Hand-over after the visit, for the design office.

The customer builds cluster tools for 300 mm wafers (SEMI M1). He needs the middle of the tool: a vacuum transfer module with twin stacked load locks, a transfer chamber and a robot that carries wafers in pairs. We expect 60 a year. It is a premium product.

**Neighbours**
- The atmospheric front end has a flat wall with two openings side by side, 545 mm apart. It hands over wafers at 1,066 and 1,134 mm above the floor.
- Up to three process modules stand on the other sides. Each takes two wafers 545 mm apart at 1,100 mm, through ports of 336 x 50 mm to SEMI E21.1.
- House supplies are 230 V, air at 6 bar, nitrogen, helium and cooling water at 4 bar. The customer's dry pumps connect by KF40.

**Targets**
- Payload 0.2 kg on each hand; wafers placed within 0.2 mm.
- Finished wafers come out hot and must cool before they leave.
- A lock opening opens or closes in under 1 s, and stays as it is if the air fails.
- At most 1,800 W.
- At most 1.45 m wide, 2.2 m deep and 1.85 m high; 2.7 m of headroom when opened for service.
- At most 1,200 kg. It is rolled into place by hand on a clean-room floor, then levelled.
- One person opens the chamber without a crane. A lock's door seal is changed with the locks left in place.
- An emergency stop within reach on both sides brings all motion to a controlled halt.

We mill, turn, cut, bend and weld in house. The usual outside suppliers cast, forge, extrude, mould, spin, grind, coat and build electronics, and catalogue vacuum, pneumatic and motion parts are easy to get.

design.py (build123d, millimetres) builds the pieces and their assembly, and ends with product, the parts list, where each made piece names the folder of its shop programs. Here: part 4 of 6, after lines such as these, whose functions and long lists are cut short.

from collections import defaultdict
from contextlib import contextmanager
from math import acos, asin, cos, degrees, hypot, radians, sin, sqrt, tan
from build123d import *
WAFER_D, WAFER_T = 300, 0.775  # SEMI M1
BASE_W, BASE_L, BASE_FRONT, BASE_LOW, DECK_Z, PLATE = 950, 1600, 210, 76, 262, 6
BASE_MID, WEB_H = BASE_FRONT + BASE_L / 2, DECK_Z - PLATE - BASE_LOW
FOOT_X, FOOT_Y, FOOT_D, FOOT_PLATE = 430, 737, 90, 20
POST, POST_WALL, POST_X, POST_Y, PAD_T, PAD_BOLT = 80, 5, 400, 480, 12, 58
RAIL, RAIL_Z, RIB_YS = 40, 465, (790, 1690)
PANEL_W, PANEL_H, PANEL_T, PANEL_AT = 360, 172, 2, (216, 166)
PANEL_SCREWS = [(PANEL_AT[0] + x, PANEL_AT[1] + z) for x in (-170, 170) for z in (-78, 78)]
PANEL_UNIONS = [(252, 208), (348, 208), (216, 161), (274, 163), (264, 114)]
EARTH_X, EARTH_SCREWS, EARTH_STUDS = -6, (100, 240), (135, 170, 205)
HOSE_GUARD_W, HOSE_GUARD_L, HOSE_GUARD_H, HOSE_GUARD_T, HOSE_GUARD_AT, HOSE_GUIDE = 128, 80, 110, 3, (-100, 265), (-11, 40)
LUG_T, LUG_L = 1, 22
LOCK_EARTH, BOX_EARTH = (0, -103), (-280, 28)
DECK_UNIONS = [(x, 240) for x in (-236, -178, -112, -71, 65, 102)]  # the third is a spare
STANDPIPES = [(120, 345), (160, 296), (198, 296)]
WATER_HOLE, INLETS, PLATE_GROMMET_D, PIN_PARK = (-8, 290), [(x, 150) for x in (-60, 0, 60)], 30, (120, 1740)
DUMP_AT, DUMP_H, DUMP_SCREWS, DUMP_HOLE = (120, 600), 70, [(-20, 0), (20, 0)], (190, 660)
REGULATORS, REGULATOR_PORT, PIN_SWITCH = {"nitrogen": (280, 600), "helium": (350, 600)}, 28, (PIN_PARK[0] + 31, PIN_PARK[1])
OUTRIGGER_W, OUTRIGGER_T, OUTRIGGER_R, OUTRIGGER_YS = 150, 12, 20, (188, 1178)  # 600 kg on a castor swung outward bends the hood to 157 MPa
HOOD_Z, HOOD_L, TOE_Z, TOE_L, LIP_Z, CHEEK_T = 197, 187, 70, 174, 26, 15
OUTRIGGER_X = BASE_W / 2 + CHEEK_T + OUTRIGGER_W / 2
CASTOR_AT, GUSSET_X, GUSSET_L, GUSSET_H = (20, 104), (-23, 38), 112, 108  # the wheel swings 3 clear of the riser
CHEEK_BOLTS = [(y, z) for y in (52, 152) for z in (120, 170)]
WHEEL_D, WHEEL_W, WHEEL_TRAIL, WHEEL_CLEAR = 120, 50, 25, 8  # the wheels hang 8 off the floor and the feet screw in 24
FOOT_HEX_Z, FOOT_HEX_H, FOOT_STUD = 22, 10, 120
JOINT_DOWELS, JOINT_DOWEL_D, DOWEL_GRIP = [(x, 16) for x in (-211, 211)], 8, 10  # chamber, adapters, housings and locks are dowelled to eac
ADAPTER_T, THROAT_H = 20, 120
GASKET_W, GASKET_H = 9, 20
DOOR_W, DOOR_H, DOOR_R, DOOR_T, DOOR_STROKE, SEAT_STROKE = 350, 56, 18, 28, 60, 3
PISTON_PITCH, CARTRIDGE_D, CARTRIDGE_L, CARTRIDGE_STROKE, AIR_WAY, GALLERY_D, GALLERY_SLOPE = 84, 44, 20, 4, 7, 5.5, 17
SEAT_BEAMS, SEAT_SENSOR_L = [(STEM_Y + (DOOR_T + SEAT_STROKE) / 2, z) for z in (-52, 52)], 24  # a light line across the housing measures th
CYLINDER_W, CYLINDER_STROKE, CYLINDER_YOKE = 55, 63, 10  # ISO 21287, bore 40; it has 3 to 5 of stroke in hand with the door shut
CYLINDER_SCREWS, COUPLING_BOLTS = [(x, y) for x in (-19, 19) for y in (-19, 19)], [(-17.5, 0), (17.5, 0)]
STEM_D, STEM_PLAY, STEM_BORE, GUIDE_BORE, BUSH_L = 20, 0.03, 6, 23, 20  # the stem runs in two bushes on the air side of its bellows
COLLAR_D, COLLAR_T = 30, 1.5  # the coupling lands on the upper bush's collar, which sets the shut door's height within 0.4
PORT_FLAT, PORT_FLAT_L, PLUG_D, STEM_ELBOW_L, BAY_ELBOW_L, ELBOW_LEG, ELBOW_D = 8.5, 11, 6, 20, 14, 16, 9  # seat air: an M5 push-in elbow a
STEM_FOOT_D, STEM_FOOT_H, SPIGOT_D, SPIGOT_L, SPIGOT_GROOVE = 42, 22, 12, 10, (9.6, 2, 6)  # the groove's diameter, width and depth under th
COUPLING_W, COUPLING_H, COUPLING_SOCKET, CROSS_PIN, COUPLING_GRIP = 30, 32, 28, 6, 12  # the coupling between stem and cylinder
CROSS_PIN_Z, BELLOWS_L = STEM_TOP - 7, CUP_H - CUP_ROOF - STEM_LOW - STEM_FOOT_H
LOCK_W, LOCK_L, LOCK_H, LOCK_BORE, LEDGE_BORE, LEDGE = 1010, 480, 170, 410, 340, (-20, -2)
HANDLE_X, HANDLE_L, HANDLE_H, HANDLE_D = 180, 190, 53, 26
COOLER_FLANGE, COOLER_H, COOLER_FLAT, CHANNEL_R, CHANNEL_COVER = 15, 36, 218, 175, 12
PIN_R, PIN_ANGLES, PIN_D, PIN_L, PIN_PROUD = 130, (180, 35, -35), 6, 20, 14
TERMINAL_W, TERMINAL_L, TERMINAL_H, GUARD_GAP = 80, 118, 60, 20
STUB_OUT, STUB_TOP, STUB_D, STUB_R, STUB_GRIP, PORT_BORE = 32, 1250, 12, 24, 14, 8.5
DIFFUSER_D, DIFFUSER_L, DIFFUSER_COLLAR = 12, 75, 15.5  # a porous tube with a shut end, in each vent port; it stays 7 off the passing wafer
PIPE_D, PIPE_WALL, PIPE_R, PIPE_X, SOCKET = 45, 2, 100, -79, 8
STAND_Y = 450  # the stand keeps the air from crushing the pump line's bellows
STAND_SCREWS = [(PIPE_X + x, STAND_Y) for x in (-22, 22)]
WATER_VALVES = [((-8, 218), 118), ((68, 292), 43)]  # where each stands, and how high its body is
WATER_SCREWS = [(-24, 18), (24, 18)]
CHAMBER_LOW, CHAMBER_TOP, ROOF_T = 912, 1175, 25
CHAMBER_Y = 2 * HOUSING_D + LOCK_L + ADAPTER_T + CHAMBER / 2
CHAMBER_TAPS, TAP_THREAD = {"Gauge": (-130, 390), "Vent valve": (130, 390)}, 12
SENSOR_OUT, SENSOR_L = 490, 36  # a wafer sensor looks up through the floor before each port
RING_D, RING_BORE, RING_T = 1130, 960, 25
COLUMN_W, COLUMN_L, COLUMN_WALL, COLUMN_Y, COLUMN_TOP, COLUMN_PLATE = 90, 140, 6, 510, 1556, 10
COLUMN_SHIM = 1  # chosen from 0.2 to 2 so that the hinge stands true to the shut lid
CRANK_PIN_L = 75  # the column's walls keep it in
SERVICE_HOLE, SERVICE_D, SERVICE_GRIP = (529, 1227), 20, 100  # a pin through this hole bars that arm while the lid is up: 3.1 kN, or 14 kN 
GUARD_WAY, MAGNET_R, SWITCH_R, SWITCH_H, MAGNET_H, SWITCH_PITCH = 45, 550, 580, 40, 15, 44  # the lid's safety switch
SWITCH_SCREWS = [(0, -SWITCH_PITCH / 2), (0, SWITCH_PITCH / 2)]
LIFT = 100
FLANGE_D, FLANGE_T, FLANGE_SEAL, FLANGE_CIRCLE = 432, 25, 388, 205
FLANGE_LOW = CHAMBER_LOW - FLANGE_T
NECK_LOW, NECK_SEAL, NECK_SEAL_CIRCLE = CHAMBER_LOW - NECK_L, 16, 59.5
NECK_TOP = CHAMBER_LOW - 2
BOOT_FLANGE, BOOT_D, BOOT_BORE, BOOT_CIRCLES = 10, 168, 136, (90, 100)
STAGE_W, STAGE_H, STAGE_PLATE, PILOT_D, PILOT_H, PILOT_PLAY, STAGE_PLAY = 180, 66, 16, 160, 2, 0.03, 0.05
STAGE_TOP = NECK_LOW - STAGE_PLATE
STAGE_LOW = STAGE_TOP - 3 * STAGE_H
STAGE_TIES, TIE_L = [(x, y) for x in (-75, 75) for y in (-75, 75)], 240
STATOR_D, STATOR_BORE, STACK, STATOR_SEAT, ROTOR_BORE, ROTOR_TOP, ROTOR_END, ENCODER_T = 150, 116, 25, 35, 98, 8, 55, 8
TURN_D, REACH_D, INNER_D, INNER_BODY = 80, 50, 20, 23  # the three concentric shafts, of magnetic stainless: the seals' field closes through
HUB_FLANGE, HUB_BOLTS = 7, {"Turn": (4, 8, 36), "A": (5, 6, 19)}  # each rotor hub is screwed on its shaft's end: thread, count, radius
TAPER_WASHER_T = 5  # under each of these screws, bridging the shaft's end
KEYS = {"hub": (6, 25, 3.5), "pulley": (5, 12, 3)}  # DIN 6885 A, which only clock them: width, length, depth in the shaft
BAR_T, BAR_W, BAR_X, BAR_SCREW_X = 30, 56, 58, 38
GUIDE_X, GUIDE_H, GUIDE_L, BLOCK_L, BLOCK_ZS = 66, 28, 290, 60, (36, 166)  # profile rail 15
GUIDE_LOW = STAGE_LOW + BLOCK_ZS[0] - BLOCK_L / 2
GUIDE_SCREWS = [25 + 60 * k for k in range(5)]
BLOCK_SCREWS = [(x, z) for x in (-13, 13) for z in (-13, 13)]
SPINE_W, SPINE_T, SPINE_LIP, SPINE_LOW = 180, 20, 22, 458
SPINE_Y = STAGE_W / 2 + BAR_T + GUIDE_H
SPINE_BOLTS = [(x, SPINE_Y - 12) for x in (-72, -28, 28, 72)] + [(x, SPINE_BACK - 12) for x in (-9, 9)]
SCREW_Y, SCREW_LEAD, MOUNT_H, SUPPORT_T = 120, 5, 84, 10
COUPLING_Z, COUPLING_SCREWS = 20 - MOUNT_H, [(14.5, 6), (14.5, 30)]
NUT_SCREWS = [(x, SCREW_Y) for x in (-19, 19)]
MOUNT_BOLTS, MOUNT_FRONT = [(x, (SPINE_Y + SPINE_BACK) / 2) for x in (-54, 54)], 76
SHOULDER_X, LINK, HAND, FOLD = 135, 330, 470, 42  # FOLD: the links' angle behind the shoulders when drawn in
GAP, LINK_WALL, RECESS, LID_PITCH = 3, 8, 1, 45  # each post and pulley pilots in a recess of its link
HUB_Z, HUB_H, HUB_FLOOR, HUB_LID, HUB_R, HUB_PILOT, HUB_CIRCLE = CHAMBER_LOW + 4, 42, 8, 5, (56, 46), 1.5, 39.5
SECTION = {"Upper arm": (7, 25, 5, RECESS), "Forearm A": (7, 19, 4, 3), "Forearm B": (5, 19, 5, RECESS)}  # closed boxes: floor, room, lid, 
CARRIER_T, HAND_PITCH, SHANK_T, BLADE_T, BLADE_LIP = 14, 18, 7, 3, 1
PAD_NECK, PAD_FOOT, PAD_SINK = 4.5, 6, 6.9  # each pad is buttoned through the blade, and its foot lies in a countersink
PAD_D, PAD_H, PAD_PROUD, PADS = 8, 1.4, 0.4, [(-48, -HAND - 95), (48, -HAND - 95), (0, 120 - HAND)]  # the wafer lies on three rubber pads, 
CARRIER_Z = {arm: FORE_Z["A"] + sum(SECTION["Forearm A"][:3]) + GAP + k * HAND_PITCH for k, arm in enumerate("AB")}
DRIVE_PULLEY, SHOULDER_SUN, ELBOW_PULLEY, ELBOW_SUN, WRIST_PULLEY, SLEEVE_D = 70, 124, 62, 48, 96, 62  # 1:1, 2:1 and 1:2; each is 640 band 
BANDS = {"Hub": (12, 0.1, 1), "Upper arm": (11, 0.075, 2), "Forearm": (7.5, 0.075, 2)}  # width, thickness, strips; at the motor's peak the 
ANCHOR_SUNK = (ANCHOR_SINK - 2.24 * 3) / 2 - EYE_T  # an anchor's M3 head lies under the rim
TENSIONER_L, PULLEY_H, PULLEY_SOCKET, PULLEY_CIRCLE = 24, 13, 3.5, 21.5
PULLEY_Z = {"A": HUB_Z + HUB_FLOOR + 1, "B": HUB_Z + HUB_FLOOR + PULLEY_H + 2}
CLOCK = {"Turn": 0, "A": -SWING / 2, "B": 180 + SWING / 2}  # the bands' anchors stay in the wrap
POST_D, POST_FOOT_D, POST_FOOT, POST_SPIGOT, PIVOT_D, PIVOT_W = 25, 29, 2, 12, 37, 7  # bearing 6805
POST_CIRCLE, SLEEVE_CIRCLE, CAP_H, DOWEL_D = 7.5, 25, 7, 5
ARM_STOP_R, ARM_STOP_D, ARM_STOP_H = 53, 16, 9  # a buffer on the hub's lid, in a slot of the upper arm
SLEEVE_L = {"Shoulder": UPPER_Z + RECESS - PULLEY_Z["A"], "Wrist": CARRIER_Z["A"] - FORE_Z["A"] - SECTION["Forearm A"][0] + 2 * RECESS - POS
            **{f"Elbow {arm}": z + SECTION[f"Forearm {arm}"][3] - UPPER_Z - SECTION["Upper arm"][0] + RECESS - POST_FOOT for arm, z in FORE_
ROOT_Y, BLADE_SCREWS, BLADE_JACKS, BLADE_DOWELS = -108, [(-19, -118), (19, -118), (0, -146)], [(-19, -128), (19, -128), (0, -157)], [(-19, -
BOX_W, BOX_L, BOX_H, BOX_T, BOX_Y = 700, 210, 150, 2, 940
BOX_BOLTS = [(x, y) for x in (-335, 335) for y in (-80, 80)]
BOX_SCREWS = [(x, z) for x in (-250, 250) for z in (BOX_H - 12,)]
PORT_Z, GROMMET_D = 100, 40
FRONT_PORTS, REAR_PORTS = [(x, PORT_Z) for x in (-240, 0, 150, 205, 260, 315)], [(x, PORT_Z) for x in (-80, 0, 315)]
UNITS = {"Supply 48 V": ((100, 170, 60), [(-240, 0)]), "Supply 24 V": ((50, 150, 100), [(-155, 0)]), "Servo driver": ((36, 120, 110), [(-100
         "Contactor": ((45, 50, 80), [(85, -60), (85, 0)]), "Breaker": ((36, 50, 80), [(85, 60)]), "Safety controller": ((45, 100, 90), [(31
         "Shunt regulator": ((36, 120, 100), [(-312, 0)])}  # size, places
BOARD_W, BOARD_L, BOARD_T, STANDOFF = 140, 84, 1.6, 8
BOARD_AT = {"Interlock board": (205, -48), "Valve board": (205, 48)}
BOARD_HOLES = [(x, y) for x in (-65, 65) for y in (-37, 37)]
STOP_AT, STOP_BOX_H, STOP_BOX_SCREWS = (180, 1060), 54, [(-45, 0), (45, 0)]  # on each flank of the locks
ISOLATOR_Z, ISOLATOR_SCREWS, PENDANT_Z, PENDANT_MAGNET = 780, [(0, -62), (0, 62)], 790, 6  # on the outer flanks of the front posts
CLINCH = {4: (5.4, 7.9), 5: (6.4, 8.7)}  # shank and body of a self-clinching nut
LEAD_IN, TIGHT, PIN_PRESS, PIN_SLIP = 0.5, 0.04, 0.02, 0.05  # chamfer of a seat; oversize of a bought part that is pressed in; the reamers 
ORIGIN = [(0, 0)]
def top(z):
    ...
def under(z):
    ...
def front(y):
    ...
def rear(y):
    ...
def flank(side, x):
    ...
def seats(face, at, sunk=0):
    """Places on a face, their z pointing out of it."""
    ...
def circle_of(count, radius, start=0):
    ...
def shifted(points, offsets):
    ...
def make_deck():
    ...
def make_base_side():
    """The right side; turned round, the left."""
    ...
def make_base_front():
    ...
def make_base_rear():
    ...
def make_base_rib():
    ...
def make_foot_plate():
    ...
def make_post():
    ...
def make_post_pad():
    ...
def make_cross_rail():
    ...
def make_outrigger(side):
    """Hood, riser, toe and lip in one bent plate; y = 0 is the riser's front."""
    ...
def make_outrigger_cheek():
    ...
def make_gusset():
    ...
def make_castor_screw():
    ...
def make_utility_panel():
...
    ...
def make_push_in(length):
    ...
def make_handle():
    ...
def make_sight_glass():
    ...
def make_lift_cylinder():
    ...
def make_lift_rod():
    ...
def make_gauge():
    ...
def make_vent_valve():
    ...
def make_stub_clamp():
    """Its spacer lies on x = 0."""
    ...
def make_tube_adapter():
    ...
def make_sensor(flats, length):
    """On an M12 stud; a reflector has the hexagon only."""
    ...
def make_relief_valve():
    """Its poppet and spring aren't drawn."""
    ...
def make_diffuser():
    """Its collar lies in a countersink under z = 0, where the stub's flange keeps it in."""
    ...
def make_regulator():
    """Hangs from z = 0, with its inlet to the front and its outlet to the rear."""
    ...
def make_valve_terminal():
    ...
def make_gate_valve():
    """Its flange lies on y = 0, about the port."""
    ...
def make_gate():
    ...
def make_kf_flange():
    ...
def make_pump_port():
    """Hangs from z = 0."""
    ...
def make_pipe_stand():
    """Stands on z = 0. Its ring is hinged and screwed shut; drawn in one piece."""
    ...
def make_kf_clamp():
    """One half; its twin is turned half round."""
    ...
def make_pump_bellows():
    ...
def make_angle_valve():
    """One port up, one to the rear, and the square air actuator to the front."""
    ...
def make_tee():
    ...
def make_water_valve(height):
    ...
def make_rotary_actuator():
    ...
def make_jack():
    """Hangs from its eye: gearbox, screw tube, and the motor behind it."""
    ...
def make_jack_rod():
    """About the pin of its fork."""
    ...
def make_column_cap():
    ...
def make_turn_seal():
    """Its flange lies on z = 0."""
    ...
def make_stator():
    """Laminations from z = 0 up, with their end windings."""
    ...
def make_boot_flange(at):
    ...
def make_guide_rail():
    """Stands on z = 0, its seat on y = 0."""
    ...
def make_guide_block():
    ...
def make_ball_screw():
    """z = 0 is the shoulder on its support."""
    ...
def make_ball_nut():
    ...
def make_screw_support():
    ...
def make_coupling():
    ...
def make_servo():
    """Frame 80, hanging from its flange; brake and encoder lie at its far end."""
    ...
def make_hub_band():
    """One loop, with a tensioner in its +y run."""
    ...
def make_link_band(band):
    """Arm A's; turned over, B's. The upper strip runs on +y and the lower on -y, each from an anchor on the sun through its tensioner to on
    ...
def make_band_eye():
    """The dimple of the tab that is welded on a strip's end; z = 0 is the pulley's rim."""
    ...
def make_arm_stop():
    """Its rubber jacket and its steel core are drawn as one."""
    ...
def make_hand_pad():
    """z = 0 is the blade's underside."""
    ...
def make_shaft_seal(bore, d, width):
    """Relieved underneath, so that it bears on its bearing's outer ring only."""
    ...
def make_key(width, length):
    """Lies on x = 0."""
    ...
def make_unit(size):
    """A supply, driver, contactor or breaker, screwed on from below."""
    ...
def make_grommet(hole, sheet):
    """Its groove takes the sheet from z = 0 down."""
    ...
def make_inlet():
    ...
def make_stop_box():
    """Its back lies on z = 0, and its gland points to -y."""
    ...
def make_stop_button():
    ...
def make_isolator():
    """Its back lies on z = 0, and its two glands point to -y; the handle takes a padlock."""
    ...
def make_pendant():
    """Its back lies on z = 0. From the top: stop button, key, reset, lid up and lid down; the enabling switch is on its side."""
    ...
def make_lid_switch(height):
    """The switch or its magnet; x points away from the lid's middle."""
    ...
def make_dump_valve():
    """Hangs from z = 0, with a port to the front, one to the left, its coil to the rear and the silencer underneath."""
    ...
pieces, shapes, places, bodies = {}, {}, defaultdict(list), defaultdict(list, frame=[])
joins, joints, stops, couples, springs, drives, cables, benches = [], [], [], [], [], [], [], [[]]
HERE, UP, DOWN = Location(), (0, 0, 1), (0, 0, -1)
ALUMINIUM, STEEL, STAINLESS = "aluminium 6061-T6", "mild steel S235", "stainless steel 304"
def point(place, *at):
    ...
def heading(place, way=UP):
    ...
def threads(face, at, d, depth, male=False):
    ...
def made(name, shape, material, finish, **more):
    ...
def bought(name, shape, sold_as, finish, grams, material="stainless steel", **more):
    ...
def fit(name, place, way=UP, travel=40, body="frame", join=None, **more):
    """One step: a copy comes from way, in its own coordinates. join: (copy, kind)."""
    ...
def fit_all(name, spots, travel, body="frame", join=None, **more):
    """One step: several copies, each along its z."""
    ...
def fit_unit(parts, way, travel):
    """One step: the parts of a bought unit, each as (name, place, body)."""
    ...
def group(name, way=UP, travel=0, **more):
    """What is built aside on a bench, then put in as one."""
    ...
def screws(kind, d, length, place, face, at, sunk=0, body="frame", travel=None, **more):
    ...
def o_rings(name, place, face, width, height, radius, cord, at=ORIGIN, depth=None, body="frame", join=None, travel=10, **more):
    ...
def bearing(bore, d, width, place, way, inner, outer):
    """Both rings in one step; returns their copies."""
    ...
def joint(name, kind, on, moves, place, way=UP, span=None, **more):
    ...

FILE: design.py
def list_made():
    white = dict(material=STEEL, finish="white paint")
    for name, shape in {"Deck": make_deck(), "Base side": make_base_side(), "Base front": make_base_front(), "Base rear": make_base_rear(), "Base rib": make_base_rib(), "Foot plate": make_foot_plate(),
                        "Post": make_post(), "Post pad": make_post_pad(), "Cross rail": make_cross_rail(), "Outrigger left": make_outrigger(-1), "Outrigger right": make_outrigger(1),
                        "Outrigger cheek": make_outrigger_cheek(), "Gusset": make_gusset(), "Utility panel": make_utility_panel(), "Hose guard": make_hose_guard(), "Terminal guard": make_terminal_guard(), "Column": make_column(),
                        "Column plate": make_column_plate(COLUMN_PLATE), "Lid arm": make_lid_arm(), "Box tray": make_box_tray(), "Box cover": make_box_cover()}.items():
        made(name, shape, **white)
    for name, shape in {"Valve housing": make_valve_housing(), "Valve bonnet": make_valve_bonnet(), "Docking frame": make_docking_frame(), "Valve adapter": make_valve_adapter(),
                        "Actuator frame": make_actuator_frame(), "Seal plate": make_seal_plate(),
                        "Lock body": make_lock_body(), "Lock lid": make_lock_lid(), "Centre plate": make_centre_plate(), "Cooling plate": make_cooling_plate(), "Channel cover": make_channel_cover(),
                        "Lift spider": make_lift_spider(), "Chamber": make_chamber(), "Chamber roof": make_chamber_roof(), "Lid ring": make_lid_ring(), "Drive flange": make_drive_flange(), "Spine": make_spine(),
                        "Guide bar left": make_guide_bar(-1), "Guide bar right": make_guide_bar(1), "Screw mount": make_screw_mount(), "Neck": make_neck(), "Neck plate": make_neck_plate(),
                        "Motor housing": make_motor_housing(), "End plate": make_end_plate(), "Hub": make_hub(), "Hub lid": make_hub_lid(), "Shoulder sun": make_sun_pulley(SHOULDER_SUN, "Upper arm"),
                        "Elbow sun": make_sun_pulley(ELBOW_SUN, "Forearm A"), "Wrist cap": make_wrist_cap(), "Door": make_door(), "Door stop": make_door_stop(), "Stem coupling": make_stem_coupling(),
                        **{link: make_link(link) for link in SECTION}, **{f"{link} lid": make_link_lid(link) for link in SECTION}, **{f"Hand carrier {arm}": make_hand_carrier(arm) for arm in "AB"},
                        **{f"Rotor hub {axis}": make_rotor_hub(axis) for axis in STAGE_Z}, **{f"Drive pulley {arm}": make_drive_pulley(arm) for arm in "AB"},
                        **{f"{at} pulley": make_pivot_pulley(at) for at in SLEEVE_L}, **{f"{at} spacer": make_pivot_spacer(at) for at in SLEEVE_L}}.items():
        made(name, shape, ALUMINIUM, "aluminium")
    for name, shape in {"Earth bar": make_earth_bar(), "Side bracket": make_side_bracket(), "Actuator cover": make_actuator_cover(), "Pump manifold": make_pump_manifold(), "Column shim": make_column_plate(COLUMN_SHIM),
                        "Offset pipe": make_bent_pipe(offset_path()), "Pump pipe": make_bent_pipe(elbow_path()), "Pump nipple": make_straight_pipe(NIPPLE_L), "Header pipe": make_straight_pipe(HEADER_L),
                        "Riser pipe": make_straight_pipe(RISER_L), "Riser plate": make_riser_plate(), "Hinge shaft": make_hinge_shaft(), "Door stem": make_door_stem(),
                        "Upper stub": make_stub(1), "Lower stub": make_stub(-1), "Stub flange": make_stub_flange(), **{f"{at} post": make_pivot_post(at) for at in SLEEVE_L}}.items():
        made(name, shape, STAINLESS, "stainless steel")
    for name, shape in {"Turn shaft": make_turn_shaft(), "Reach shaft": make_reach_shaft(), "Inner shaft": make_inner_shaft()}.items():
        made(name, shape, "stainless steel 420", "stainless steel")
    for name, shape in {"Drive can": make_drive_can(), "Lid dome": make_lid_dome()}.items():
        made(name, shape, "aluminium 5052-H32", "aluminium")
    pieces["Neck plate"]["threads"] = threads(under(0), STAGE_TIES, 8, STAGE_PLATE)
    made("Hinge bush", make_hinge_bush(), "phosphor bronze", "bronze")
    made("Castor screw", make_castor_screw(), "brass C360", "brass", threads=threads(top(-4), ORIGIN, 16, 28, True))
    made("Lid yoke", make_lid_yoke(), ALUMINIUM, "white paint")
    made("Column knuckle", make_column_knuckle(), ALUMINIUM, "white paint")
    made("Lid crank", make_lid_crank(), "steel C45", "blackened steel")
    made("Hand", make_hand(), "aluminium 7075-T6", "light grey anodised")
    for name in BOARD_AT:
        made(name, make_board(), "FR4", "green")


def list_bought():
    stud = lambda d, length: threads(top(0), ORIGIN, d, length, True)
    bought("Foot", make_foot(), f"levelling foot M20 x {FOOT_STUD}, base 90, 1500 kg", "steel", 850, "steel", threads=threads(under(FOOT_HEX_Z + FOOT_HEX_H), ORIGIN, 20, FOOT_STUD, True))
    shapes["Foot nut"], pieces["Foot nut"] = make_nut(20, 30, 18), {"bought": "ISO4032 M20"}
    shapes["Union nut"], pieces["Union nut"] = make_nut(12, 18, 6), {"bought": "ISO4035 M12"}
    shapes["Tie rod"], pieces["Tie rod"] = make_tie_rod(), {"bought": f"ROD M8x{TIE_L}"}
    shapes["Tie nut"], pieces["Tie nut"] = make_nut(8, 13, 6.8), {"bought": "ISO4032 M8"}
    for name, d, length in (("Pin screw", 4, 6), ("Crank screw", 6, 10), ("Levelling screw", 4, 6)):
        shapes[name], pieces[name] = make_set_screw(d, length), {"bought": f"ISO4026 M{d}x{length}", "finish": "stainless steel"}
    shapes["Standoff"], pieces["Standoff"] = make_ring(4.2, 3, STANDOFF), {"bought": f"STANDOFF M3x{STANDOFF}"}
    for d in CLINCH:
        shapes[f"Clinch nut M{d}"], pieces[f"Clinch nut M{d}"] = make_clinch_nut(d), {"bought": f"CLINCH M{d}"}
    for name, d, length, kind in (("Crank pin", 12, CRANK_PIN_L, "ISO 8734"), ("Hand dowel", DOWEL_D, 12, "ISO 8734"), ("Stem pin", CROSS_PIN, COUPLING_W, "ISO 8735, with a thread to pull it"),
                                  ("Joint dowel", JOINT_DOWEL_D, 2 * DOWEL_GRIP, "ISO 8734"), ("Adapter dowel", JOINT_DOWEL_D, ADAPTER_T + 2 * DOWEL_GRIP, "ISO 8734")):
        bought(name, make_ring(d + 0.012, 0, length), f"hardened dowel pin {d} m6 x {length}, stainless, {kind}", "ground steel", round(d * d * length * 0.0061, 1), "stainless steel 420")
    for at, (width, length, _) in KEYS.items():
        bought(f"{at.title()} key", make_key(width, length), f"parallel key DIN6885 A {width} x {width} x {length}, stainless", "stainless steel", round(width * width * length * 0.0073, 1))
    for name, d, bore, thickness in (("Taper washer", 24, 8.4, TAPER_WASHER_T), ("End washer", 36, 8.4, 3)):
        bought(name, make_ring(d, bore, thickness), f"large washer {bore} x {d} x {thickness}", "stainless steel", round((d * d - bore * bore) * thickness * 0.006))
    # Three ridges at one end of a grooved pin bite into the hole; drawn as an even oversize
    bought("Jack pin", make_ring(12 + TIGHT, 0, COLUMN_W), f"grooved pin 12 x {COLUMN_W}, hardened stainless, ISO 8745", "stainless steel", 79, "stainless steel 420")
    bought("Arm stop", make_arm_stop(), f"stop buffer {ARM_STOP_D} x {ARM_STOP_H}, FKM bonded round a stainless core, tapped M5", "black", 7, threads=threads(under(0), ORIGIN, 5, ARM_STOP_H))
    bought("Service pin", make_service_pin(), f"ball lock pin {SERVICE_D} x {SERVICE_GRIP}, round handle, hardened stainless 17-4 PH, yield 1000 MPa", "stainless steel", 390)
    for length in (16, 50):
        sold_as = f"self-sealing countersunk screw M6 x {length}, with an FKM ring under its head"
        bought(f"Sealing screw M6x{length}", make_screw("ISO10642", 6, length), sold_as, "stainless steel", round(1 + 0.19 * length), threads=threads(top(-4), ORIGIN, 6, length - 4, True))
    bought("Castor", make_castor(), f"swivel castor {WHEEL_D} x {WHEEL_W}, tapped kingpin M16, 600 kg", "dark grey plastic", 3000, "steel and nylon", threads=threads(top(0), ORIGIN, 16, 28))
    for name, length, shank in (("Deck union", 100, 56), ("Panel union", 40, 24), ("Standpipe", 300, 24), ("Hose union", 100, CHANNEL_COVER), ("Drop pipe", 300, CHANNEL_COVER)):
        bought(name, make_union(length, shank), f"compression union 3/8 inch on an M12 x {shank} stud with its sealing ring, {length} long", "stainless steel", 40 + length, threads=stud(12, shank))
    bought("Docking gasket", make_docking_gasket(), f"extruded D-section gasket {GASKET_W} x {GASKET_H}, joined into a frame", "black rubber", 190, "rubber EPDM")
    cylinder = f"guided compact air cylinder 40 x {CYLINDER_STROKE}, yoke true to 0.1 degree, cushioned, sealed end ports, two reed switches, 754 N at 6 bar"
    bought("Door cylinder", make_air_cylinder(), cylinder, "aluminium", 520, "aluminium", threads=threads(top(0), CYLINDER_SCREWS, 6, 16))
    bought("Door piston", make_air_piston(), cylinder, "chrome", 330, threads=threads(under(ROD_END), COUPLING_BOLTS, 6, CYLINDER_YOKE))
    cartridge = f"bellows-sealed cartridge air cylinder 40 x {CARTRIDGE_STROKE}, ring port between two O-rings, return spring 160 to 180 N"  # 1 bar behind it gives 127 N in the vacuum
    bought("Seat cylinder", make_cartridge(), cartridge, "aluminium", 45, "aluminium")
    bought("Seat piston", make_cartridge_piston(), cartridge, "stainless steel", 60, threads=threads(top(SEAT_STROKE), ORIGIN, 6, 12))
    stem_boot = f"edge-welded bellows 24 x {STEM_FOOT_D}, stroke {DOOR_STROKE}, with a weld end and a cup flange"
    bought("Stem bellows", make_bellows(STEM_FOOT_D, 24, BELLOWS_L, 12), stem_boot, "stainless steel", 45)
    bought("Stem cup", make_stem_cup(), stem_boot, "stainless steel", 570)
    lined = "mild steel strip with sintered bronze and PTFE lining"
    bought("Stem bush", make_stem_bush(0), f"wrapped composite bush {STEM_D} x {GUIDE_BORE} x {BUSH_L}", "tin-plated steel", 15.2, lined)
    bought("Stop bush", make_stem_bush(COLLAR_T), f"flanged wrapped composite bush {STEM_D} x {GUIDE_BORE} x {BUSH_L + COLLAR_T}, flange {COLLAR_D}", "tin-plated steel", 19.7, lined)
    for name, d in (("Bore plug", STEM_BORE), ("Passage plug", PLUG_D)):
        bought(name, make_ring(d + TIGHT, 0, 6), f"expander sealing plug {d}, stainless, for the {name.split()[0].lower()}", "stainless steel", 1.3)
    for name, length in (("Stem elbow", STEM_ELBOW_L), ("Bay elbow", BAY_ELBOW_L)):
        bought(name, make_seat_elbow(length), f"push-in swivel elbow M5 with its sealing ring, tube 4, {length} high", "nickel", length / 3, "PBT and brass", threads=stud(5, 4))
    bought("Tie mount", make_tie_mount(), "cable tie on a ribbed push-in foot, for a blind hole of 4.8", "black plastic", 1.2, "PA6")
    bought("Throttle", make_throttle(), "speed controller with pilot check valve, M10, tube 6", "black plastic", 35, "PBT and brass", threads=stud(10, 8))
    bought("Air elbow", make_push_in(46), "long push-in elbow M10, tube 4", "nickel", 28, "brass", threads=stud(10, 8))
    bought("Air fitting", make_push_in(24), "push-in elbow union, tube 6, on a blind M10 stud", "white plastic", 14, "PBT and brass", threads=stud(10, 8))
    bought("Handle", make_handle(), f"tubular handle {HANDLE_D} x {HANDLE_L}", "aluminium", 260, "aluminium")
    bought("Sight glass", make_sight_glass(), "flanged sight glass 80 with its O-ring", "clear", 420, "glass")
    bought("Wafer pin", make_wafer_pin(), f"ceramic wafer pin {PIN_D} x {PIN_PROUD} on an M4 stud", "white", 1.8, "alumina", threads=stud(4, PIN_L - PIN_PROUD))
    bought("Earth lug", make_earth_lug(), "ring lug M5 for 6 mm2, with serrated lock washer", "tin", 3, "copper")
    lift = "bellows-sealed linear feedthrough, air cylinder 25 x 15, two reed switches, 190 N"
    bought("Lift cylinder", make_lift_cylinder(), lift, "aluminium", 950, "aluminium")
    bought("Lift rod", make_lift_rod(), lift, "stainless steel", 220, threads=threads(top(COOLER_FLANGE + SPIDER_Z), ORIGIN, 6, 14))
    bought("Gauge", make_gauge(), f"vacuum gauge 0.1 to 1000 Torr, 24 V, 0 to 10 V, set-point relay, compression port for tube {STUB_D}", "light grey paint", 220, "aluminium")
    bought("Vent valve", make_vent_valve(), f"air-operated diaphragm valve, normally shut, compression port for tube {STUB_D}", "stainless steel", 200)
    bought("Stub clamp", make_stub_clamp(), f"block clamp for tube {STUB_D}, on a spacer", "aluminium", 80, "aluminium")
    bought("Tube adapter", make_tube_adapter(), f"adapter M12 to tube {STUB_D}, with its sealing ring", "stainless steel", 45, threads=stud(12, TAP_THREAD))
    windowed = "on an M12 stud with a vacuum window and its sealing ring"
    bought("Wafer sensor", make_sensor(19, SENSOR_L), f"laser wafer sensor 24 V, {windowed}", "stainless steel", 50, threads=stud(12, TAP_THREAD))
    bought("Seat sensor", make_sensor(17, SEAT_SENSOR_L), f"retro-reflective laser gap sensor 24 V, line 6 wide, two switch points, {windowed}", "stainless steel", 38, threads=stud(12, TAP_THREAD))
    bought("Seat reflector", make_sensor(17, 4), "glass retro-reflector in an M12 plug with its sealing ring", "stainless steel", 16, threads=stud(12, TAP_THREAD))
    bought("Relief valve", make_relief_valve(), "vacuum-tight relief valve M12 with its sealing ring, opens at 70 mbar, 4 l/s at 0.2 bar", "stainless steel", 110, threads=stud(12, TAP_THREAD))
    bought("Diffuser", make_diffuser(), f"vent gas diffuser {DIFFUSER_D} x {DIFFUSER_L}, porous sintered stainless tube with a shut end", "stainless steel", 22)
    regulator = "gas regulator, preset to 0.5 bar, with an orifice of 2 mm: 0.8 l/s, and 3.5 if it fails at 6 bar"
    bought("Vent regulator", make_regulator(), regulator, "stainless steel", 700, threads=threads(top(0), DUMP_SCREWS, 6, 14))
    terminal = "solenoid valve terminal, 12 bistable and 8 spring-shut valves, 32 coils of 24 V 0.4 W, with pilot check valves and input block"
    bought("Valve terminal", make_valve_terminal(), terminal, "black plastic", 1100, "aluminium")
    dump = "safety exhaust valve 3/2, G1/4, 24 V 2 W, soft start, spool monitored, with silencer"
    bought("Dump valve", make_dump_valve(), dump, "aluminium", 480, "aluminium", threads=threads(top(0), DUMP_SCREWS, 6, 14))
    bought("Guard spacer", make_ring(10, 5.3, GUARD_GAP), f"aluminium round spacer M5 x {GUARD_GAP}, plain, outside 10", "aluminium", 3, "aluminium")
    for name, hole, sheet in (("Grommet", GROMMET_D, BOX_T), ("Plate grommet", PLATE_GROMMET_D, PLATE)):
        bought(name, make_grommet(hole, sheet), f"EPDM cable grommet, bore {hole - 8}, hole {hole}, sheet {sheet}", "black rubber", 7, "rubber EPDM")
    for name, sold_as in (("Mains inlet", "3 poles, 250 V 16 A"), ("Host socket", "fieldbus and 19 poles"), ("Pump socket", "12 poles, 24 V")):
        bought(name, make_inlet(), f"keyed circular panel connector M20 x 1.5, {sold_as}", "nickel", 70, "brass", threads=[{**stud(20, 18)[0], "pitch": 1.5}])
    shapes["Inlet nut"], pieces["Inlet nut"] = make_nut(20, 30, 10), {"bought": "ISO4035 M20x1.5"}
    gate = "pneumatic rectangular gate valve 50 x 336 to SEMI E21.1, with its flange seal and two switches"
    bought("Process valve", make_gate_valve(), gate, "aluminium", 11000, "aluminium")
    bought("Process gate", make_gate(), gate, "aluminium", 1200, "aluminium")
    bought("KF flange", make_kf_flange(), "socket weld flange KF40, ISO 2861", "stainless steel", 60)
    bought("KF clamp", make_kf_clamp(), "half of a bolted clamp KF40, with centring ring", "stainless steel", 70, threads=threads(rear(8.5), [(-40, 0)], 5, 8))
    bought("Pump port", make_pump_port(), "half nipple KF40 on a bolted flange 90, with its O-ring", "stainless steel", 530)
    bought("Pipe stand", make_pipe_stand(), f"hinged clamp for pipe {PIPE_D}, on a stand", "stainless steel", 640, threads=threads(under(0), shifted(STAND_SCREWS, [(-PIPE_X, -STAND_Y)]), 6, 12))
    bought("Pump bellows", make_pump_bellows(), "flexible coupling KF40, 82 long", "stainless steel", 190)
    bought("Angle valve", make_angle_valve(), "air-operated angle valve KF40, normally shut", "aluminium", 1100, "aluminium")
    bought("Tee", make_tee(), "socket weld tee 45", "stainless steel", 330)
    for name, (_, height) in zip(("Supply", "Return"), WATER_VALVES):
        sold_as = f"air-operated ball valve DN15 for cooling water {name.lower()}"
        bought(f"{name} valve", make_water_valve(height), sold_as, "stainless steel", 900, threads=threads(under(0), WATER_SCREWS, 6, 14))
        bought(f"{name} actuator", make_rotary_actuator(), sold_as, "#1446b4 paint", 700, "aluminium")
    jack = "electric linear actuator 24 V 5 A, 10000 N, 2.5 mm/s, self-locking screw, end switches, slotted fork"
    bought("Lid jack", make_jack(), jack, "dark grey paint", 2300, "aluminium")
    bought("Jack rod", make_jack_rod(), jack, "stainless steel", 450)
    bought("Column cap", make_column_cap(), f"tube plug {COLUMN_L} x {COLUMN_W}", "white plastic", 70, "LDPE")
    motor = "frameless torque motor 150 x 25, bore 98, 9 N m, peak 25, 48 V, Hall sensors"
    bought("Stator", make_stator(), motor, "copper", 1590, "laminated steel and copper")
    bought("Rotor", make_ring(STATOR_BORE - 1.2, ROTOR_BORE, STACK + 4), motor, "nickel", 603, "steel with neodymium magnets")
    encoder = "absolute inductive ring encoder 160 x 98, 22 bit, 5 V"
    bought("Encoder reader", make_ring(PILOT_D - 0.1, ROTOR_BORE + 6, ENCODER_T), encoder, "green", 120, "FR4 in an aluminium ring")
    bought("Encoder ring", make_ring(130, ROTOR_BORE, 4), encoder, "black", 45, "FR4 on an aluminium ring")
    bought("Turn seal", make_turn_seal(), f"flanged magnetic fluid seal 90 x 110 x {NECK_SEAL}, with its outer O-ring", "dark steel", 510)
    for name, bore, d in (("Reach", 54, 68), ("Inner", INNER_D, 32)):
        width = SEAL_LENGTH[name]
        bought(f"{name} seal", make_shaft_seal(bore, d, width), f"magnetic fluid seal {bore} x {d} x {width}, with its outer O-ring", "dark steel", round((d * d - bore * bore) * width * 0.005))
    boot = f"edge-welded bellows {BOOT_BORE} x {BOOT_D}, stroke {LIFT}, flanged, with O-rings"
    bought("Lift bellows", make_bellows(BOOT_D, BOOT_BORE, FLANGE_LOW - NECK_LOW - 2 * BOOT_FLANGE, 16), boot, "stainless steel", 440)
    bought("Bellows foot", make_boot_flange(BOOT_SCREWS[0]), boot, "stainless steel", 660)
    bought("Bellows head", make_boot_flange(BOOT_SCREWS[1]), boot, "stainless steel", 700)
    guide = f"profile rail 15, {GUIDE_L} long, with two carriages, 11.4 kN"
    bought("Guide rail", make_guide_rail(), guide, "ground steel", 420, "bearing steel")
    bought("Guide block", make_guide_block(), guide, "ground steel", 180, "bearing steel", threads=threads(front(-GUIDE_H), BLOCK_SCREWS, 4, 6))
    ball_screw = f"ball screw and nut 16 x {SCREW_LEAD}, 13.5 kN, flange tapped M5"
    bought("Ball screw", make_ball_screw(), ball_screw, "bright steel", 300, "bearing steel")
    bought("Ball nut", make_ball_nut(), ball_screw, "grey steel", 200, "bearing steel", threads=threads(top(0), shifted(NUT_SCREWS, [(0, -SCREW_Y)]), 5, 10))
    support = "fixed support FK12: two angular contact bearings and a lock nut"
    bought("Screw support", make_screw_support(), support, "blackened steel", 200, "steel")
    bought("Support sleeve", make_ring(20, 12, SUPPORT_T + 22), support, "ground steel", 50, "steel")
    bought("Coupling", make_coupling(), "clamping bellows coupling 19 to 10, 10 N m", "aluminium", 95, "aluminium", threads=threads(rear(13), COUPLING_SCREWS, 4, 12))
    servo = "servo motor, frame 80, 48 V, 2.4 N m, peak 7.2, power-off brake 3.2 N m 24 V, absolute encoder"
    bought("Lift motor", make_servo(), servo, "black paint", 2900, "aluminium")
    bought("Lift motor shaft", make_ring(19, 0, 130), servo, "bright steel", 300, "steel")
    for name, (width, thickness, strips) in BANDS.items():
        sold_as = f"drive band of high-yield stainless 301, {strips} x {width} x {thickness}, each strip with two welded eyes and a screw tensioner, for the {name.lower()}"
        bought(f"{name} band", make_link_band(name) if name in BAND_PULLEYS else make_hub_band(), sold_as, "stainless steel", 16, flexible=True)
    bought("Band eye", make_band_eye(), "dimpled anchor tab for an M3 countersunk head, welded on its strip by the band's maker", "stainless steel", 0.1)
    bought("Hand pad", make_hand_pad(), f"perfluoroelastomer wafer pad {PAD_D} x {PAD_H}, with a button foot for a hole of {PAD_NECK}", "black rubber", 0.2, "rubber FKM")
    bought("Wafer", make_ring(WAFER_D, 0, WAFER_T), "silicon wafer 300, SEMI M1", "#3c4660 chrome", 128, "silicon", prop=True)
    for name, sold_as, finish, grams in (("Supply 48 V", "enclosed power supply 230 V to 48 V 31 A", "zinc steel", 1600), ("Supply 24 V", "enclosed power supply 230 V to 24 V 10 A", "zinc steel", 750),
                                         ("Servo driver", "servo driver 48 V, 20 A, peak 60 A, quick-stop input, shorts the windings when off, brake output, fieldbus", "black paint", 550),
                                         ("Shunt regulator", "shunt regulator with braking resistor for a 48 V bus, on at 54 V, 100 W, peak 600 W", "aluminium", 520),
                                         ("Contactor", "contactor, two poles 40 A DC, coil 24 V 3 W, mirror contact", "grey plastic", 330), ("Breaker", "two-pole circuit breaker 230 V 10 A", "white plastic", 220),
                                         ("Safety controller", "configurable safety controller 24 V, PL e, 24 inputs, 6 relay outputs with safe delay, monitored reset", "yellow plastic", 350)):
        bought(name, make_unit(UNITS[name][0]), sold_as, finish, grams, "steel and plastics", threads=threads(under(0), unit_screws(UNITS[name][0]), 4, 10))
    station = "emergency stop station, two opening contacts, 24 V, with cable gland"
    bought("Stop box", make_stop_box(), station, "yellow plastic", 130, "PC")
    bought("Stop button", make_stop_button(), station, "red plastic", 30, "PC")
    bought("Isolator", make_isolator(), "enclosed main switch, two poles, 230 V 20 A, lockable, with two cable glands", "yellow plastic", 380, "PC")
    pendant = "hand-held pendant 24 V with a magnet on its back: emergency stop, key, three-position enabling switch, reset, two hold-to-run buttons"
    bought("Service pendant", make_pendant(), pendant, "yellow plastic", 450, "PC")
    bought("Pendant magnet", make_ring(43, 0, PENDANT_MAGNET), pendant, "black", 60, "neodymium magnet")
    bought("Lid switch", make_lid_switch(SWITCH_H), "coded magnetic safety switch, two channels, 24 V", "red plastic", 70, "PBT")
    bought("Pin switch", make_lid_switch(SWITCH_H), "inductive safety switch, two channels, 24 V, range 8", "yellow plastic", 70, "PBT")
    bought("Lid magnet", make_lid_switch(MAGNET_H), "coded magnet for a safety switch", "red plastic", 40, "PBT")

def build_base():
    middle = Pos(0, BASE_MID)
    with group("base", UP, 300):
        deck = fit("Deck", middle)
        sides = [fit("Base side", middle * Rot(0, 0, turn), DOWN, 200, join=(deck, "weld")) for turn in (0, 180)]
        webs = [fit("Base rib", Pos(0, y), (0, 1, 0), BASE_FRONT + BASE_L - y + 20, join=(deck, "weld")) for y in RIB_YS]
        webs += [fit(name, Pos(0, y), (0, way, 0), 20, join=(deck, "weld")) for name, y, way in (("Base front", BASE_FRONT, -1), ("Base rear", BASE_FRONT + BASE_L - PLATE, 1))]
        joins.extend([web, side, "weld"] for web in webs for side in sides)
        feet = [(side, middle * Pos(x, y)) for side, x in zip(sides, (FOOT_X, -FOOT_X)) for y in (-FOOT_Y, FOOT_Y)]
        for side, at in feet:
            fit("Foot plate", at * Pos(0, 0, BASE_LOW), DOWN, join=(side, "weld"))
        posts = []
        for y in (-POST_Y, POST_Y):
            for x in (-POST_X, POST_X):
                posts.append(fit("Post", Pos(x, CHAMBER_Y + y, DECK_Z), join=(deck, "weld")))
                fit("Post pad", Pos(x, CHAMBER_Y + y, CHAMBER_LOW), join=(posts[-1], "weld"))
        rail = fit("Cross rail", Pos(POST / 2 - POST_X, CHAMBER_Y - POST_Y, RAIL_Z) * Rot(0, 90, 0), (0, -1, 0), 80, join=(posts[0], "weld"))
        joins.append([rail, posts[1], "weld"])
        fit("Hose guard", Pos(*HOSE_GUARD_AT, DECK_Z), join=(deck, "weld"))
        for _, at in feet:
            fit("Foot", at, DOWN, 100)
            fit("Foot nut", at * Pos(0, 0, BASE_LOW + PLATE), path=[[0, 0, 74], [-at.position.X / 4, 0, 0], [0, 0, -200]])
        for side, hand in ((-1, "left"), (1, "right")):
            for y in OUTRIGGER_YS:
                at = Pos(side * OUTRIGGER_X, y)
                with group(f"outrigger {hand} {y}", (side, 0, 0), 40):
                    plate = fit(f"Outrigger {hand}", at)
                    fit("Outrigger cheek", Pos(side * (BASE_W + CHEEK_T) / 2, y), (-side, 0, 0), join=(plate, "weld"))
                    for x in GUSSET_X:
                        fit("Gusset", at * Pos(side * x, 0, TOE_Z), (0, -0.7, 0.7), join=(plate, "weld"))
                    pin = at * Pos(side * CASTOR_AT[0], CASTOR_AT[1], HOOD_Z)
                    fit("Castor", pin * Pos(0, 0, -OUTRIGGER_T), DOWN)
                    fit("Castor screw", pin)
                screws("Screw", 12, 20, Pos(0, y), flank(-side, PLATE - BASE_W / 2), CHEEK_BOLTS, path=[[-120 * side, 0, 0], [0, 0, -200]])
        for name, (at, height) in zip(("Supply", "Return"), WATER_VALVES):
            fit_unit([(f"{name} valve", Pos(*at, DECK_Z)), (f"{name} actuator", Pos(*at, DECK_Z + height))], UP, 40)
            screws("Screw", 6, 16, Pos(*at), under(DECK_Z - PLATE), WATER_SCREWS)
        fit("Dump valve", Pos(*DUMP_AT, DECK_Z - PLATE), DOWN, 200)
        for at in REGULATORS.values():
            fit("Vent regulator", Pos(*at, DECK_Z - PLATE), DOWN, 160)
        screws("Button screw", 6, 16, HERE, top(DECK_Z), shifted(DUMP_SCREWS, [DUMP_AT, *REGULATORS.values()]))
    face = Pos(0, BASE_FRONT)
    with group("utility panel", (0, -1, 0), 40):
        fit("Utility panel", face, (0, -1, 0))
        fit_all("Panel union", [face * s for s in seats(front(-PANEL_T), PANEL_UNIONS)], 30)
        fit_all("Union nut", [face * s for s in seats(rear(0), PANEL_UNIONS)], 30)
    screws("Button screw", 5, 8, face, front(-PANEL_T), PANEL_SCREWS)
    fit("Earth bar", face * Pos(EARTH_X, 0), (0, -1, 0))
    screws("Button screw", 6, 12, face, front(-PLATE), [(EARTH_X, z) for z in EARTH_SCREWS])
    studs = [(EARTH_X, z) for z in EARTH_STUDS]
    fit_all("Earth lug", [face * s for s in seats(front(-PLATE), studs)], 10)
    screws("Button screw", 5, 6, face, front(-PLATE - LUG_T), studs)
    fit_all("Deck union", seats(top(DECK_Z), DECK_UNIONS[:4]), 60)
    fit_all("Panel union", seats(top(DECK_Z), DECK_UNIONS[4:]), 26)
    fit_all("Standpipe", seats(top(DECK_Z), STANDPIPES), 26)
    fit_all("Union nut", seats(under(DECK_Z - PLATE), DECK_UNIONS + STANDPIPES), 60)
    fit_all("Plate grommet", seats(top(DECK_Z), [WATER_HOLE, DUMP_HOLE]), 14)
    fit("Service pin", Pos(*PIN_PARK, DECK_Z), travel=SERVICE_GRIP + 20, join=(deck, "rests"))
    fit("Pin switch", Pos(*PIN_SWITCH, DECK_Z))
    screws("Screw", 4, 16, Pos(*PIN_SWITCH), top(DECK_Z + 10), SWITCH_SCREWS, travel=SWITCH_H + 20)
    for name, at in zip(("Mains inlet", "Host socket", "Pump socket"), seats(rear(BASE_FRONT + BASE_L), INLETS)):
        fit(name, at)
        fit("Inlet nut", at * Pos(0, 0, -PLATE - 10), path=[[0, -20, 0], [0, 0, -120]])


def upright(side, x, y, z):
    """A place on a flank: its z points outward and its y upward."""
    return Pos(side * x, y, z) * Rot(0, 0, 90 * side) * Rot(90, 0, 0)


ISOLATOR = upright(-1, POST_X + POST / 2, CHAMBER_Y - POST_Y, ISOLATOR_Z)
PENDANT = upright(1, POST_X + POST / 2 + PENDANT_MAGNET, CHAMBER_Y - POST_Y, PENDANT_Z)
STOP_BOXES = [upright(side, LOCK_W / 2, *STOP_AT) for side in (-1, 1)]


def build_controls():
    fit("Isolator", ISOLATOR)
    screws("Button screw", 5, 10, ISOLATOR, top(4), ISOLATOR_SCREWS, travel=80)
    _, magnet = fit_unit([("Service pendant", PENDANT), ("Pendant magnet", PENDANT * Pos(0, 0, -PENDANT_MAGNET))], heading(PENDANT), 40)
    joins.append([magnet, "Post-2", "magnet"])
    for box in STOP_BOXES:
        fit_unit([("Stop box", box), ("Stop button", box * Pos(0, 0, STOP_BOX_H))], heading(box), 40)
        screws("Button screw", 6, 12, box, top(4), STOP_BOX_SCREWS, travel=60)
    for name, radius, z, body in (("Lid switch", SWITCH_R, RING_Z, "frame"), ("Lid magnet", MAGNET_R, RING_Z + RING_T, "lid")):
        fit(name, AXIS * Rot(0, 0, GUARD_WAY) * Pos(radius, 0, z), body=body)
        screws("Screw", 4, 20, AXIS, top(z + 10), guard_screws(radius), body=body, travel=SWITCH_H + 20)


def build_power_box():
    box = Pos(0, BOX_Y, DECK_Z)
    with group("power box", UP, 160):
        tray = fit("Box tray", box)
        for face, at in ((front(-BOX_L / 2), FRONT_PORTS), (rear(BOX_L / 2), REAR_PORTS)):
            fit_all("Grommet", [box * s for s in seats(face, at)], 10)
        inside = rear(BOX_T - BOX_L / 2), front(BOX_L / 2 - BOX_T)
        for d, face, at in ((4, inside[0], BOX_SCREWS), (4, inside[1], BOX_SCREWS), (5, inside[0], [BOX_EARTH])):
            fit_all(f"Clinch nut M{d}", [box * s for s in seats(face, at)], 10, join=(tray, "press"))
        fit_all("Earth lug", [box * s for s in seats(front(-BOX_L / 2), [BOX_EARTH])], 10)
        screws("Button screw", 5, 8, box, front(-BOX_L / 2 - LUG_T), [BOX_EARTH])
        for name, at in BOARD_AT.items():
            fit_all("Standoff", [box * Pos(*at) * s for s in seats(top(0), BOARD_HOLES)], 12, join=(tray, "press"))
            fit(name, box * Pos(*at, STANDOFF))
            screws("Button screw", 3, 6, box * Pos(*at), top(STANDOFF + BOARD_T), BOARD_HOLES)
        for name, (size, at) in UNITS.items():
            fit_all(name, [box * s for s in seats(top(BOX_T), at)], BOX_H)
            screws("Button screw", 4, 8, box, under(0), shifted(unit_screws(size), at))
    screws("Button screw", 6, 10, box, top(BOX_T), BOX_BOLTS, travel=BOX_H)
    fit("Box cover", box, travel=BOX_H + 10)
    for face in (front(-BOX_L / 2 - BOX_T), rear(BOX_L / 2 + BOX_T)):
        screws("Button screw", 4, 8, box, face, BOX_SCREWS)


AXIS = Pos(0, CHAMBER_Y)
SHAFT_BODY = {"Turn": "hub", "A": "shaft A", "B": "shaft B"}


def fit_key(at, shaft):
    """Into its seat in the inner shaft, which stands at that place."""
    fit(f"{at.title()} key", shaft * Pos(KEY_ON[at] / 2 - KEYS[at][2], 0, KEY_Z[at]), (1, 0, 0), 10, "shaft B")


def build_spindle():
    """Three direct drives on three concentric shafts, all held by screws; returns each stator and rotor."""
    at = lambda z, axis="Turn": AXIS * Pos(0, 0, z) * Rot(0, 0, CLOCK[axis])
    fit("Neck", at(NECK_LOW), body="spindle")
    bearing(TURN_D, 100, 10, at(NECK_TOP - NECK_SEAL - 10), UP, "hub", "spindle")
    bearing(TURN_D, 100, 10, at(NECK_LOW + PILOT_H), DOWN, "hub", "spindle")
    fit("Turn shaft", at(SHAFT_END["Turn"]), travel=280, body="hub")
    fit("Turn seal", at(NECK_TOP), body="spindle")
    screws("Flush screw", 3, 10, AXIS, top(NECK_TOP + 4), circle_of(4, NECK_SEAL_CIRCLE, 45), body="spindle")
    with group("neck plate", DOWN, 100):
        fit("Neck plate", at(STAGE_TOP), body="spindle")
        o_rings("Neck ring", AXIS, top(NECK_LOW), 123, 123, 61.5, 2, body="spindle")
    screws("Screw", 5, 16, AXIS, under(STAGE_TOP), NECK_SCREWS, 7.5, "spindle")
    bearing(REACH_D, 65, 7, at(SHAFT_TOP["Turn"] - SEAL_LENGTH["Reach"] - 7), UP, "shaft A", "hub")
    bearing(REACH_D, 65, 7, at(SHAFT_END["Turn"]), DOWN, "shaft A", "hub")
    fit("Reach shaft", at(SHAFT_END["A"], "A"), travel=350, body="shaft A")
    fit("Reach seal", at(SHAFT_TOP["Turn"] - SEAL_LENGTH["Reach"]), body="hub")  # the hub keeps it in
    bearing(INNER_D, 32, 7, at(INNER_BEARING_Z), UP, "shaft B", "shaft A")
    fit("Inner seal", at(INNER_BEARING_Z + 7), body="shaft A")
    motors = {}
    for axis, z in STAGE_Z.items():
        body = SHAFT_BODY[axis]
        if axis == "B":
            fit("Inner shaft", at(SHAFT_END[axis], axis), DOWN, 450, body)
            fit_key("hub", at(0, axis))
        with group(f"stator {axis}", DOWN, 220):
            housing = fit("Motor housing", at(z), body="spindle")
            stator = fit("Stator", at(z - STATOR_SEAT), travel=50, body="spindle", join=(housing, "glue"))
        with group(f"rotor {axis}", DOWN, 230):
            hub = fit(f"Rotor hub {axis}", at(z, axis), body=body)
            motors[axis] = [stator, fit("Rotor", at(z - ROTOR_TOP - STACK - 4), DOWN, 60, body, (hub, "glue"))]
            fit("Encoder ring", at(z - ROTOR_END), DOWN, 20, body, (hub, "glue"))
        if axis != "B":
            screws("Flush screw", HUB_BOLTS[axis][0], 16, at(z, axis), under(-ROTOR_END - HUB_FLANGE), hub_bolts(axis), body=body, travel=90)
        fit("Encoder reader", at(z - STAGE_H + PILOT_H), DOWN, 160, "spindle", (housing, "glue"))
    with group("end plate", DOWN, 40):
        fit("End plate", at(STAGE_LOW), body="spindle")
        bearing(INNER_D, 32, 7, at(TAIL_Z), UP, "shaft B", "spindle")
    fit("Taper washer", at(TAIL_Z - TAPER_WASHER_T), DOWN, 20, "shaft B")
    screws("Screw", 8, 20, AXIS, under(TAIL_Z - TAPER_WASHER_T), ORIGIN, body="shaft B", travel=30)
    fit_all("Tie rod", [AXIS * s for s in seats(under(NECK_LOW - 1 - TIE_L), STAGE_TIES)], TIE_L, "spindle")
    fit_all("Tie nut", [AXIS * s for s in seats(under(STAGE_LOW - STAGE_PLATE), STAGE_TIES)], 20, "spindle")
    boot = fit_unit([("Bellows foot", at(NECK_LOW), "spindle"), ("Lift bellows", at(NECK_LOW + BOOT_FLANGE), "spindle"), ("Bellows head", at(FLANGE_LOW - BOOT_FLANGE), "frame")], UP, 260)
    springs.append({"copy": boot[1], "from": ["spindle", point(at(NECK_LOW + BOOT_FLANGE))], "to": ["frame", point(at(FLANGE_LOW - BOOT_FLANGE))]})
    screws("Screw", 5, 20, AXIS, top(NECK_LOW + BOOT_FLANGE), BOOT_SCREWS[0], body="spindle")
    return motors


def build_drive():
    flange, spine = AXIS * Pos(0, 0, CHAMBER_LOW), front(SPINE_Y)
    fit("Drive flange", flange)
    o_rings("Flange ring", flange, top(0), FLANGE_SEAL, FLANGE_SEAL, FLANGE_SEAL / 2, 4)
    fit("Spine", AXIS, DOWN)
    screws("Screw", 8, 30, AXIS, under(FLANGE_LOW - 16), SPINE_BOLTS)
    for side, hand in ((-1, "left"), (1, "right")):
        rail = AXIS * Pos(side * GUIDE_X, SPINE_Y)
        _, *blocks = fit_unit([("Guide rail", rail * Pos(0, 0, GUIDE_LOW)), *[("Guide block", rail * Pos(0, 0, STAGE_LOW + z), "spindle") for z in BLOCK_ZS]], (0, -1, 0), 40)
        screws("Screw", 4, 16, rail, front(-15), [(0, GUIDE_LOW + z) for z in GUIDE_SCREWS[1:2] + GUIDE_SCREWS[3:]], 5)
        screws("Screw", 4, 16, rail, front(-15), [(0, GUIDE_LOW + z) for z in GUIDE_SCREWS[:3:2]], 5, aside={block: [0, 0, 45] for block in blocks})
        fit(f"Guide bar {hand}", AXIS * Pos(0, 0, STAGE_LOW), (0, -1, 0), body="spindle")
        screws("Screw", 4, 25, AXIS * Pos(0, 0, STAGE_LOW), front(STAGE_W / 2), shifted(BLOCK_SCREWS, [(side * GUIDE_X, z) for z in BLOCK_ZS]), 9.5, "spindle")
    ends = screws("Screw", 8, 16, AXIS, spine, LIFT_STOPS)
    with group("spindle", DOWN, 520):
        motors = build_spindle()
    screws("Screw", 6, 30, AXIS * Pos(0, 0, STAGE_LOW), rear(STAGE_W / 2 + BAR_T), [(side * x, z) for side in (-1, 1) for x, z in BAR_SCREWS], 10, "spindle", 125)
    for x, y in BOOT_SCREWS[1]:
        screws("Screw", 5, 20, AXIS, under(FLANGE_LOW - BOOT_FLANGE), [(x, y)], path=[[0, 0, -30], [200 if x > -1 else -200, 0, 0]])
    mount = AXIS * Pos(0, SCREW_Y, SPINE_LOW)
    with group("lift screw", DOWN, 260):
        fit("Screw mount", AXIS * Pos(0, 0, SPINE_LOW))
        _, sleeve = fit_unit([("Screw support", mount), ("Support sleeve", mount * Pos(0, 0, -22), "lift screw")], UP, 40)
        screws("Screw", 4, 12, mount, top(SUPPORT_T), SUPPORT_SCREWS, 4.5)
        ball = fit_unit([("Ball screw", mount * Pos(0, 0, SUPPORT_T), "lift screw"), ("Ball nut", AXIS * Pos(0, SCREW_Y, STAGE_LOW - STAGE_PLATE), "spindle")], UP, 70)
        with group("coupling", DOWN, 70):
            coupling = fit("Coupling", mount * Pos(0, 0, COUPLING_Z), body="lift screw", join=(ball[0], "clamp"))
            screws("Screw", 4, 12, mount * Pos(0, 0, COUPLING_Z), front(-4), COUPLING_SCREWS, body="lift screw", travel=30)
        motor = fit_unit([("Lift motor", mount * Pos(0, 0, -MOUNT_H)), ("Lift motor shaft", mount * Pos(0, 0, -MOUNT_H - 95), "lift screw")], DOWN, 50)
        joins.extend([[sleeve, ball[0], "press"], [coupling, motor[1], "clamp"]])  # the support's own lock nut also holds the screw in its sleeve
        screws("Screw", 6, 20, mount, under(-MOUNT_H - 10), MOTOR_SCREWS)
    screws("Screw", 8, 100, AXIS, under(SPINE_LOW - MOUNT_H), MOUNT_BOLTS)
    screws("Screw", 5, 25, AXIS, top(STAGE_LOW), NUT_SCREWS, body="spindle", path=[[0, 0, 240], [200, 0, 0]])
    joint("lift", "slide", "frame", "spindle", flange, span=(0, LIFT))
    joint("lift screw", "hinge", "frame", "lift screw", mount)
    joint("turn", "hinge", "spindle", "hub", flange, span=(-185, 185))
    stops.extend({"joint": "lift", "at": end, "between": [block, screw]} for end, block, screw in zip((0, LIFT), blocks, ends))
    couples.append({"follows": "lift screw", "drive": "lift", "ratio": -360 / SCREW_LEAD, "between": ball, "unit": True})
    drives.append({"joint": "lift", "by": motor, "rated": 2500, "peak": 7500, "speed": 42, "brake": True})  # 2.4 N m on a lead of 5, at 85%
    drives.append({"joint": "turn", "by": motors["Turn"], "rated": 9, "peak": 25, "speed": 180})
    for arm in "AB":
        drives.append({"joint": f"reach {arm}", "by": motors[arm], "rated": 9, "peak": 25, "speed": 240, "with": "turn"})


def screw_post(name, foot, floor, body):
    screws("Flush screw", post_thread(name), 16, foot, under(RECESS - floor), POST_SCREWS, body=body)


def fit_post(name, foot, floor, body):
    """A post on z = 0 of foot, screwed through the plate that it stands in."""
    fit(f"{name} post", foot, body=body)
    screw_post(name, foot, floor, body)


def fit_anchors(place, spots, body):
    """A band's ends are screwed on their pulley on the bench, and go in wound round it; the tensioners join them afterwards."""
    for spot in spots:
        fit("Band eye", place * spot, travel=10, body=body)
        screws("Flush screw", 3, 8, place * spot, top(-ANCHOR_SUNK), ORIGIN, body=body)


def fit_pulley(name, place, anchors, post_body, body):
    """A pulley with its two bearings and their spacer, slid on its post."""
    with group(f"{name} pulley {body}", heading(place), SLEEVE_L[name] + 30):
        pulley = fit(f"{name} pulley", place, body=body)
        fit_anchors(place, anchors, body)
        bearing(POST_D, PIVOT_D, PIVOT_W, place, DOWN, post_body, body)
        fit(f"{name} spacer", place * Pos(0, 0, PIVOT_W), travel=SLEEVE_L[name], body=post_body)
        bearing(POST_D, PIVOT_D, PIVOT_W, place * Pos(0, 0, SLEEVE_L[name] - PIVOT_W), UP, post_body, body)
    return pulley


def fit_sun(name, link, place, post, body, link_body):
    """Screws a link on its pulley, then the sun pulley on the post; post is the post's place."""
    floor, _, _, recess = SECTION[link]
    screws("Flush screw", 4, 16, place, top(floor), SLEEVE_SCREWS, body=link_body, travel=45)
    nose = Location(place.position, post.orientation) * Pos(0, 0, recess)
    with group(f"{name} {link_body}", UP, 40):
        sun = fit(name, nose, body=body)
        fit_anchors(nose, sun_anchors(link), body)
    screws("Flush screw", 5, sun_height(link) // 10 * 10, nose, top(sun_height(link)), POST_SCREWS, body=body, travel=40)
    return sun


def fit_band(link, place, body, side):
    floor, room, _, _ = SECTION[link]
    band = link.rstrip(" AB")
    return fit(f"{band} band", place * Pos(0, 0, floor + room / 2) * Rot(90 + 90 * side, 0, 0) * Pos(0, 0, -band_width(band) / 2), body=body, in_place="wound")


def fit_lid(link, place, body, travel):
    fit(f"{link} lid", place * Pos(0, 0, sum(SECTION[link][:2])), travel=travel, body=body)
    screws("Flush screw", 3, 12, place, top(sum(SECTION[link][:3])), rim_screws(LINK_R[link], LINK), body=body)


def fit_hands(arm, foot, fore_body):
    """The carrier with both hands, and the cap on the wrist's post, which stands on foot. Returns the hands, and the place between them."""
    body, carrier = f"hand {arm}", Pos(0, CHAMBER_Y + 2 * LINK * sin(radians(FOLD)), CARRIER_Z[arm])
    level = carrier * Pos(0, 0, CARRIER_T - SHANK_T)
    with group(f"hands {arm}", heading(foot), 60):
        plate = fit(f"Hand carrier {arm}", carrier, body=body)
        fit_all("Hand dowel", [level * s for s in seats(top(0), shifted(BLADE_DOWELS, LOCKS), 6)], 20, body, (plate, "press"))
        hands = fit_all("Hand", [level * Pos(*at) for at in LOCKS], 20, body)
        fit_all("Levelling screw", [level * s for s in seats(top(6), shifted(BLADE_JACKS, LOCKS))], 10, body)
        screws("Flush screw", 4, 12, level, top(SHANK_T), shifted(BLADE_SCREWS, LOCKS), body=body)
        for hand, at in zip(hands, LOCKS):
            fit_all("Hand pad", [level * s for s in seats(top(0), shifted(PADS, [at]))], 10, body, (hand, "snap"))
    screws("Flush screw", 4, 25, carrier, top(CARRIER_T) if arm == "A" else under(0), shifted(SLEEVE_SCREWS, wrist_of(arm)), body=body)
    cap = foot * Pos(0, 0, POST_FOOT + SLEEVE_L["Wrist"])
    fit("Wrist cap", cap, body=fore_body)
    screws("Flush screw", 4, 16, cap, top(CAP_H), POST_SCREWS, body=fore_body, travel=30)
    return hands, level


def build_hub(feet, uppers):
    hub = AXIS * Pos(0, 0, HUB_Z)
    with group("hub", UP, 280):
        fit("Hub", hub, body="hub")
        for foot in feet.values():
            fit_post("Shoulder", foot, HUB_FLOOR, "hub")
    screws("Flush screw", 5, 16, hub, top(HUB_FLOOR), circle_of(6, HUB_CIRCLE), body="hub", travel=50)
    for arm, side in SIDES.items():
        shaft, body = AXIS * Rot(0, 0, CLOCK[arm]), f"shaft {arm}"
        place = shaft * Pos(0, 0, PULLEY_Z[arm])
        if arm == "B":
            fit_key("pulley", shaft)
        with group(f"drive pulley {arm}", UP, 50):
            driver = fit(f"Drive pulley {arm}", place, body=body)
            fit_anchors(place, DRIVE_ANCHORS, body)
        if arm == "A":
            screws("Flush screw", 5, 20, place, top(PULLEY_H), PULLEY_BOLTS, body=body, travel=40)
        else:
            fit("Taper washer", place * Pos(0, 0, PULLEY_H), body=body)
            screws("Screw", 8, 20, place, top(PULLEY_H + TAPER_WASHER_T), ORIGIN, body=body)
        pulley = fit_pulley("Shoulder", uppers[arm] * Pos(0, 0, RECESS - SLEEVE_L["Shoulder"]), SHOULDER_ANCHORS[arm], "hub", f"upper arm {arm}")
        band = fit("Hub band", AXIS * Pos(0, 0, PULLEY_Z[arm] + PULLEY_H / 2) * Rot(0, 90 - 90 * side, 0) * Pos(0, 0, -band_width("Hub") / 2), body="hub", in_place="wound")
        couples.append({"follows": f"shoulder {arm}", "drive": f"reach {arm}", "between": [pulley, driver], "belt": band})
    with group("hub lid", UP, 50):
        fit("Hub lid", hub * Pos(0, 0, HUB_H - HUB_LID), body="hub")
        fit_all("Arm stop", [hub * s for s in seats(top(HUB_H), ARM_STOPS)], 12, "hub")
        screws("Flush screw", 5, 12, hub, under(HUB_H - HUB_LID), ARM_STOPS, body="hub")
    screws("Flush screw", 3, 12, hub, top(HUB_H), HUB_SCREWS, body="hub")


SIDES = {"A": -1, "B": 1}
